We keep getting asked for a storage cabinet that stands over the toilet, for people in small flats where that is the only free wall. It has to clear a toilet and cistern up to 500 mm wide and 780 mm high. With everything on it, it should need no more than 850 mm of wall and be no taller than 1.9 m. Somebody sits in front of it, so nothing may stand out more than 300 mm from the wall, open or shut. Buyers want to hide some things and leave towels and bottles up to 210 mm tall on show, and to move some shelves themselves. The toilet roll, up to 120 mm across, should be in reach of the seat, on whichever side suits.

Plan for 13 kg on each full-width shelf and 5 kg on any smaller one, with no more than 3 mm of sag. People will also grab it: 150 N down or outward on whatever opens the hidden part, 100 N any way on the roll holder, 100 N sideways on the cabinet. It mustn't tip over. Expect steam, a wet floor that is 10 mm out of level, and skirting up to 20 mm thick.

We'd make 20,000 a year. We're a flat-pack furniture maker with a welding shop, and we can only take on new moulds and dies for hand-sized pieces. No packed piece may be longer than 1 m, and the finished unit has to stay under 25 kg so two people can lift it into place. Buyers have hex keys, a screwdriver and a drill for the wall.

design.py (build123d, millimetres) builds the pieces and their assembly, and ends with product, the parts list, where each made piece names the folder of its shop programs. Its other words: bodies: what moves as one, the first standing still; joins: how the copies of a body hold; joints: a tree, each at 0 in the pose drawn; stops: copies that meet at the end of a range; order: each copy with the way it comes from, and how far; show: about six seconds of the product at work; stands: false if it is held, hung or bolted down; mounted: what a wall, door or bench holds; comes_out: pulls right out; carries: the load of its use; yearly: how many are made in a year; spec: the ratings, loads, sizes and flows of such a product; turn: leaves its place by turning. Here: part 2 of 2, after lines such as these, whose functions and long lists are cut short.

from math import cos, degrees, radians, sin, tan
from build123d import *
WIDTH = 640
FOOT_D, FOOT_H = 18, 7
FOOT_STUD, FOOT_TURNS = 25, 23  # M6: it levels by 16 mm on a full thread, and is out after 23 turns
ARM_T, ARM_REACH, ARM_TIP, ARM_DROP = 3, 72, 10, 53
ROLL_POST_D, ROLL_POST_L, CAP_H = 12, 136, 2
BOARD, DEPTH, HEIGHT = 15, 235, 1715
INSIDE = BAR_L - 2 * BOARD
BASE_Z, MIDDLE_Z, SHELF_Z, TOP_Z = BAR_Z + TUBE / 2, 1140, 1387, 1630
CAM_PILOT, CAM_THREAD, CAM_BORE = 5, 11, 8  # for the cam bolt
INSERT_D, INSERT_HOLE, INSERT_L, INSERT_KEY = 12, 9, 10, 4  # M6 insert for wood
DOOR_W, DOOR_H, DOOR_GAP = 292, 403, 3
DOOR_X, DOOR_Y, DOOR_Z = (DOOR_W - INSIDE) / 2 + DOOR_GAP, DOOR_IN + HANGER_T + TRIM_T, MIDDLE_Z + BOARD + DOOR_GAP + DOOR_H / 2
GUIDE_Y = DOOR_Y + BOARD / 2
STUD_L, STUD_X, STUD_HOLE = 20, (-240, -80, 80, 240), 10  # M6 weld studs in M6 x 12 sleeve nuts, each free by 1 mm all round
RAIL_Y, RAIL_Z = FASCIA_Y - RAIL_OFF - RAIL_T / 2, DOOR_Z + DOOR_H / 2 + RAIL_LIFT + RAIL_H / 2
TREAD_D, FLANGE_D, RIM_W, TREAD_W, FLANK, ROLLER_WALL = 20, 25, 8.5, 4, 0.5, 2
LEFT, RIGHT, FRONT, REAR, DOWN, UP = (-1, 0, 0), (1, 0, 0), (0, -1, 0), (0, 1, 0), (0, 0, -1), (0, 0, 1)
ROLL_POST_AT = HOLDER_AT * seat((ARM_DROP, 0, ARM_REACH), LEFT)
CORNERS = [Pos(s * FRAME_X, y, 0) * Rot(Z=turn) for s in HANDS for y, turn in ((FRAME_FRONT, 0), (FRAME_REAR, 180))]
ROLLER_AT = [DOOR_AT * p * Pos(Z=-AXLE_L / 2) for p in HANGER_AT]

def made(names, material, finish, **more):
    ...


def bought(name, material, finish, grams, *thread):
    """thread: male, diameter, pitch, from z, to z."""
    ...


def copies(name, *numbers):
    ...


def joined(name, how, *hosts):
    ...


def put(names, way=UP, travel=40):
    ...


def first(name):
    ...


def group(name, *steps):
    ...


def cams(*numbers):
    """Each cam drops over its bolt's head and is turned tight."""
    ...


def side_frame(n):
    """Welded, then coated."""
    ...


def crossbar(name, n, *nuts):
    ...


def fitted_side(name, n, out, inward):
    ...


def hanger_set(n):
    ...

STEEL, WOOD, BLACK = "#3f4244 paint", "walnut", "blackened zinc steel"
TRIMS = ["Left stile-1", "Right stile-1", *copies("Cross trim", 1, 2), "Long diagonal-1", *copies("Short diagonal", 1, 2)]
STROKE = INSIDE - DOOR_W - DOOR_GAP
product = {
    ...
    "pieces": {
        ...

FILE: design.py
        **made(["Roller"], "acetal (POM)", "#3f4244 plastic"),
        # Bolts cross the tubes in plain holes, and are tightened to 1.5 Nm with the short key
        # Machine screws and sleeve nuts carry a dry thread-locking patch, which their names leave out
        "Frame bolt": {"bought": "ISO7380 M6x30", "finish": BLACK},
        "Bar bolt": {"bought": "ISO7380 M6x30", "finish": BLACK},

        "Strap bolt": {"bought": "ISO7380 M6x14", "finish": BLACK},
        "Strap washer": {"bought": "ISO7089 M6", "finish": BLACK},
        "Holder bolt": {"bought": "ISO7380 M6x25", "finish": BLACK},
        "Lock screw": {"bought": "ISO7380 M5x8", "finish": BLACK},
        "Brace screw": {"bought": "ISO7380 M4x20", "finish": BLACK},
        "Brace rivet": {"bought": "RIVET 2x9.6", "finish": BLACK},
        "Rivet washer": bought("large or penny washer M2, 10 x 0.8, zinc steel", "zinc steel", BLACK, 0.5),
        "Brace spacer": bought("aluminium round spacer M4 x 4, plain, outside 8", "aluminium 6061-T6", "black anodised aluminium", 0.4),
        "Hanger screw": {"bought": "WOOD 3.5x16", "finish": STEEL},
        "Handle screw": {"bought": "ISO10642 M4x25", "finish": "zinc steel"},
        "Strap screw": {"bought": "ISO7380 M5x6", "finish": BLACK},
        # For hollow walls the box also holds two cavity anchors and two more wall screws
        "Wall screw": {"bought": "WOOD 5x50", "finish": "zinc steel"},
        "Wall plug": bought("wall plug 8 x 40, nylon, for screws 4.5 to 6", "pa6", "grey plastic", 1.3),
        "Rail stud": bought("weld stud M6 x 20, ISO 13918 PT, steel 4.8, copper plated", "mild steel S235", "copper plated steel", 3.7, (True, 6, 1, 2, STUD_L)),
        "Rail washer": bought("large or penny washer ISO7093 M6, 18 x 1.6, zinc steel", "zinc steel", BLACK, 2.8),
        "Rail nut": bought("sleeve nut M6 x 12, flat head 17, hexagon socket 4, steel", "mild steel S235", "zinc steel", 6.3, (False, 6, 1, -12, -3)),
        "Rivet nut": bought("blind rivet nut M4, flat head, sheet 0.5-3, steel", "zinc steel", "zinc steel", 1.4, (False, 4, 0.7, -5.5, -10)),
        "Foot": bought("levelling glide M6 x 25, nylon base 18, 80 kg", "zinc steel", "black plastic", 8, (True, 6, 1, FOOT_H, FOOT_H + FOOT_STUD)),
        "Hole plug": bought("ribbed plug for a 7 mm hole, domed head 10.5", "polyethylene", "#3f4244 plastic", 0.4),
        "Post cap": bought("tube end plug for tube dia. 12 x 1.5", "polyethylene", "#3f4244 plastic", 0.6),
        "Shelf pin": bought("shelf support pin 5 x 14, steel, 15 kg", "mild steel", "nickel", 2.4),
        "Door guide": bought("knurled pin 5 x 30, stainless steel", "stainless steel 304", "stainless steel", 4.7),
        "Cam": bought("cabinet cam fitting 15 x 12, board 16, for bolt 24 or 34, zinc", "zinc", "zinc", 7.4),
        "Cam bolt": bought("screw-in bolt for a 15 mm cam, 34 long, wood thread 6.2 x 11", "zinc steel", "zinc steel", 8.7, (True, 6.2, -2.2, 0, -CAM_THREAD)),
        "Dowel": bought("wood dowel 6 x 30, beech, fluted", "beech", "beech", 0.6),
        "Insert": bought("screw-in nut for board M6 x 10, 12 over the thread", "zinc alloy", "zinc", 1.4, (False, 6, 1, -INSERT_L, -INSERT_KEY), (True, INSERT_D, -3.5, 0, -INSERT_L)),
    },
    "bodies": {
        "cabinet": ["Left side-1"],
        "door": ["Door slab-1", *TRIMS, "Handle-1", *copies("Handle screw", 1, 2), *copies("Hanger", 1, 2), *copies("Axle", 1, 2), *copies("Hanger screw", 1, 2, 3, 4),
                 *copies("Door guide", 1, 2)],
        "left roller": ["Roller-1"],
        "right roller": ["Roller-2"],
        **{f"foot {n}": [f"Foot-{n}"] for n in range(1, 5)},
    },
    "joins": [
        *[[f"{rung}-{n}", f"{leg}-{n}", "weld"] for n in (1, 2) for rung in ("Low rung", "Middle rung") for leg in ("Front leg", "Rear leg")],  # MIG
        *[[f"Post-{n}", f"Top rung-{(n + 1) // 2}", "weld"] for n in range(1, 5)],  # MIG, dressed flush
        *joined("Nut plate", "weld", "Front leg-1", "Rear leg-1", "Front leg-2", "Rear leg-2", *2 * ["Front bar-1"], *2 * ["Rear bar-1"], *2 * ["Low bar-1"]),  # two short MIG welds in the recess, held on a threaded copper peg
        *joined("Spigot", "weld", *copies("Post", 1, 2, 3, 4)),  # two spot welds through the web, reached by the channel's open side
        # A rivet nut is upset behind its wall
        *joined("Rivet nut", "crimp", "Rear leg-1", "Rear leg-2", "Rear bar-1", "Rear bar-1"),
        *joined("Rail stud", "weld", *4 * ["Rail-1"]),  # capacitor discharge: no mark on the front
        *joined("Axle", "stake", "Hanger-1", "Hanger-2"),
        *joined("Hole plug", "press", *copies("Front leg", 1, 1, 2, 2)),
        *[[strip, "Door slab-1", "glue"] for strip in TRIMS],
        *[[f"Small shelf-{(n + 3) // 4}", f"Shelf pin-{n}", "rests"] for n in range(1, 9)],
        *joined("Dowel", "press", *9 * ["Left side-1"], *9 * ["Right side-1"], *2 * ["Middle panel-1"], *2 * ["Top panel-1"]),
        *joined("Door guide", "press", *2 * ["Door slab-1"]),
        ["Paper post-1", "Paper arm-1", "weld"],
        ["Post cap-1", "Paper post-1", "press"],
    ],
    "joints": [
        {"name": "slide", "type": "slide", "on": "cabinet", "moves": "door", "at": [DOOR_X, RAIL_Y, RAIL_Z], "axis": RIGHT, "range": [-DOOR_GAP, STROKE]},
        *[{"name": f"{side} roll", "type": "hinge", "on": "door", "moves": f"{side} roller", "at": p.position, "axis": REAR} for side, p in zip(("left", "right"), ROLLER_AT)],
        *[{"name": f"level {n}", "type": "screw", "on": "cabinet", "moves": f"foot {n}", "at": p.position, "axis": DOWN, "pitch": 1, "range": [0, 360 * FOOT_TURNS],
           "comes_out": True} for n, p in enumerate(CORNERS, 1)],
    ],
    "stops": [{"joint": "slide", "at": -DOOR_GAP, "between": ["Door slab-1", "Left side-1"]}, {"joint": "slide", "at": STROKE, "between": ["Door slab-1", "Right side-1"]}],
    "order": [
        *side_frame(1), *side_frame(2),
        crossbar("Front bar", 5), crossbar("Rear bar", 7, put(copies("Rivet nut", 3, 4), REAR)), crossbar("Low bar", 9),
        group("holder", first("Paper arm-1"), put(["Paper post-1"]), put(["Post cap-1"])),

        group("rail", first("Rail-1"), *[put(copies(name, 1, 2, 3, 4), REAR) for name in ("Rail stud", "Rail spacer", "Rail washer")],
              put(["Fascia-1"], REAR), put(copies("Rail nut", 1, 2, 3, 4), REAR)),
        group("brace", first("Rivet washer-1"), *[put([name], REAR) for name in ("Brace rod-1", "Brace rod-2", "Rivet washer-2", "Brace rivet-1")]),
        hanger_set(1), hanger_set(2),
        group("wall rail", first("Wall rail-1"), put(copies("Wall plug", 1, 2), REAR), put(copies("Wall screw", 1, 2), FRONT, 60)),
        group("door", first("Door slab-1"), *[put([strip], FRONT) for strip in TRIMS], put(copies("Door guide", 1, 2), DOWN),
              put(["Handle-1"], FRONT), put(copies("Handle screw", 1, 2), REAR)),
        fitted_side("Left side", 1, LEFT, RIGHT), fitted_side("Right side", 2, RIGHT, LEFT),
        group("bottom", first("Bottom panel-1"), put(copies("Insert", 9, 10, 11, 12), DOWN)),
        group("top", first("Top panel-1"), put(copies("Cam bolt", 17, 18, 19, 20) + copies("Dowel", 21, 22), DOWN), put(["@rail"], DOWN), *cams(19, 20)),
        group("upper bays", first("Middle panel-1"), put(copies("Cam bolt", 15, 16) + copies("Dowel", 19, 20)), put(["Divider-1"]),
              put(["Upper back-1"]), put(["@top"], UP, 80), *cams(15, 16, 17, 18)),
        group("carcass", first("@Left side"), *[put([name], RIGHT, 600) for name in ("@upper bays", "@bottom", "Lower back-1", "Rear lip-1")],
              put(["@Right side"], RIGHT), *cams(*range(1, 15))),
        # The frame is built round the carcass, and its bolts are tightened only when all of them have been started
        first("@carcass"), put(["@Front bar", "@Rear bar"], DOWN), put(copies("Frame bolt", 9, 10, 11, 12), DOWN),
        put(["@side frame 1"], LEFT), put(["@Low bar"], RIGHT), put(copies("Frame bolt", 1, 2, 3, 4) + copies("Bar bolt", 1, 3, 5), LEFT),
        put(["@side frame 2"], RIGHT), put(copies("Frame bolt", 5, 6, 7, 8) + copies("Bar bolt", 2, 4, 6), RIGHT),
        put(copies("Brace spacer", 1, 2), REAR), put(["@brace"], REAR), put(copies("Brace screw", 1, 2, 3, 4), REAR),
        put(copies("Shelf pin", 1, 2, 7, 8), RIGHT, 20), put(copies("Shelf pin", 3, 4, 5, 6), LEFT, 20),
        {"put": copies("Small shelf", 1, 2), "path": [[0, 0, 10], [0, -260, 0]]},
        {"put": ["@door"], "turn": {"at": [0, GUIDE_Y, MIDDLE_Z + BOARD], "axis": RIGHT, "angle": 3}, "path": [[0, 0, 8], [0, -60, 0]]},  # its pins into the groove, then swung in under the rail

        *[{"put": [f"@hanger {n}"], "path": [[0, 0, 6], [0, -60, 0]]} for n in (1, 2)],
        put(copies("Hanger screw", 1, 2, 3, 4), FRONT),
        put(["@holder"], LEFT), put(copies("Holder bolt", 1, 2), RIGHT),
        *[put([f"{name}-{n}"], out) for n, out in ((1, LEFT), (2, RIGHT)) for name in ("Wall strap", "Strap washer", "Strap bolt")],
        put(["@wall rail"], REAR),  # marked from the straps of the levelled unit, which is then stood back against it
        put(copies("Strap screw", 1, 2), FRONT, 260),
    ],
    "show": [{"move": {"slide": x, **{f"{side} roll": degrees(2 * x / TREAD_D) for side in ("left", "right")}}, "seconds": t} for x, t in ((STROKE, 2.5), (STROKE, 1), (0, 2.5))],
    "carries": [*[{"on": [f"{n} panel-1"], "newtons": 130} for n in ("Bottom", "Middle", "Top")], *[{"on": [f"Small shelf-{n}"], "newtons": 50} for n in (1, 2)]],
    # The floor carries it on its feet, but alone it tips at under 6 degrees: the wall holds it upright by the straps
    "stands": False, "mounted": copies("Wall plug", 1, 2),
    "spec": {"size": [WIDTH + ARM_REACH + ARM_TIP, None, HEIGHT], "work": [{"drive": "slide", "by": "hand", "out": "slide", "travel": INSIDE - DOOR_W}],
             "loads": [*[{"on": "Handle-1", "newtons": 150, "way": way} for way in (DOWN, FRONT)],
                       *[{"on": "Paper post-1", "newtons": 100, "way": way, "at": (ROLL_POST_AT * Pos(Z=ROLL_POST_L)).position} for way in (LEFT, REAR)]]},
}
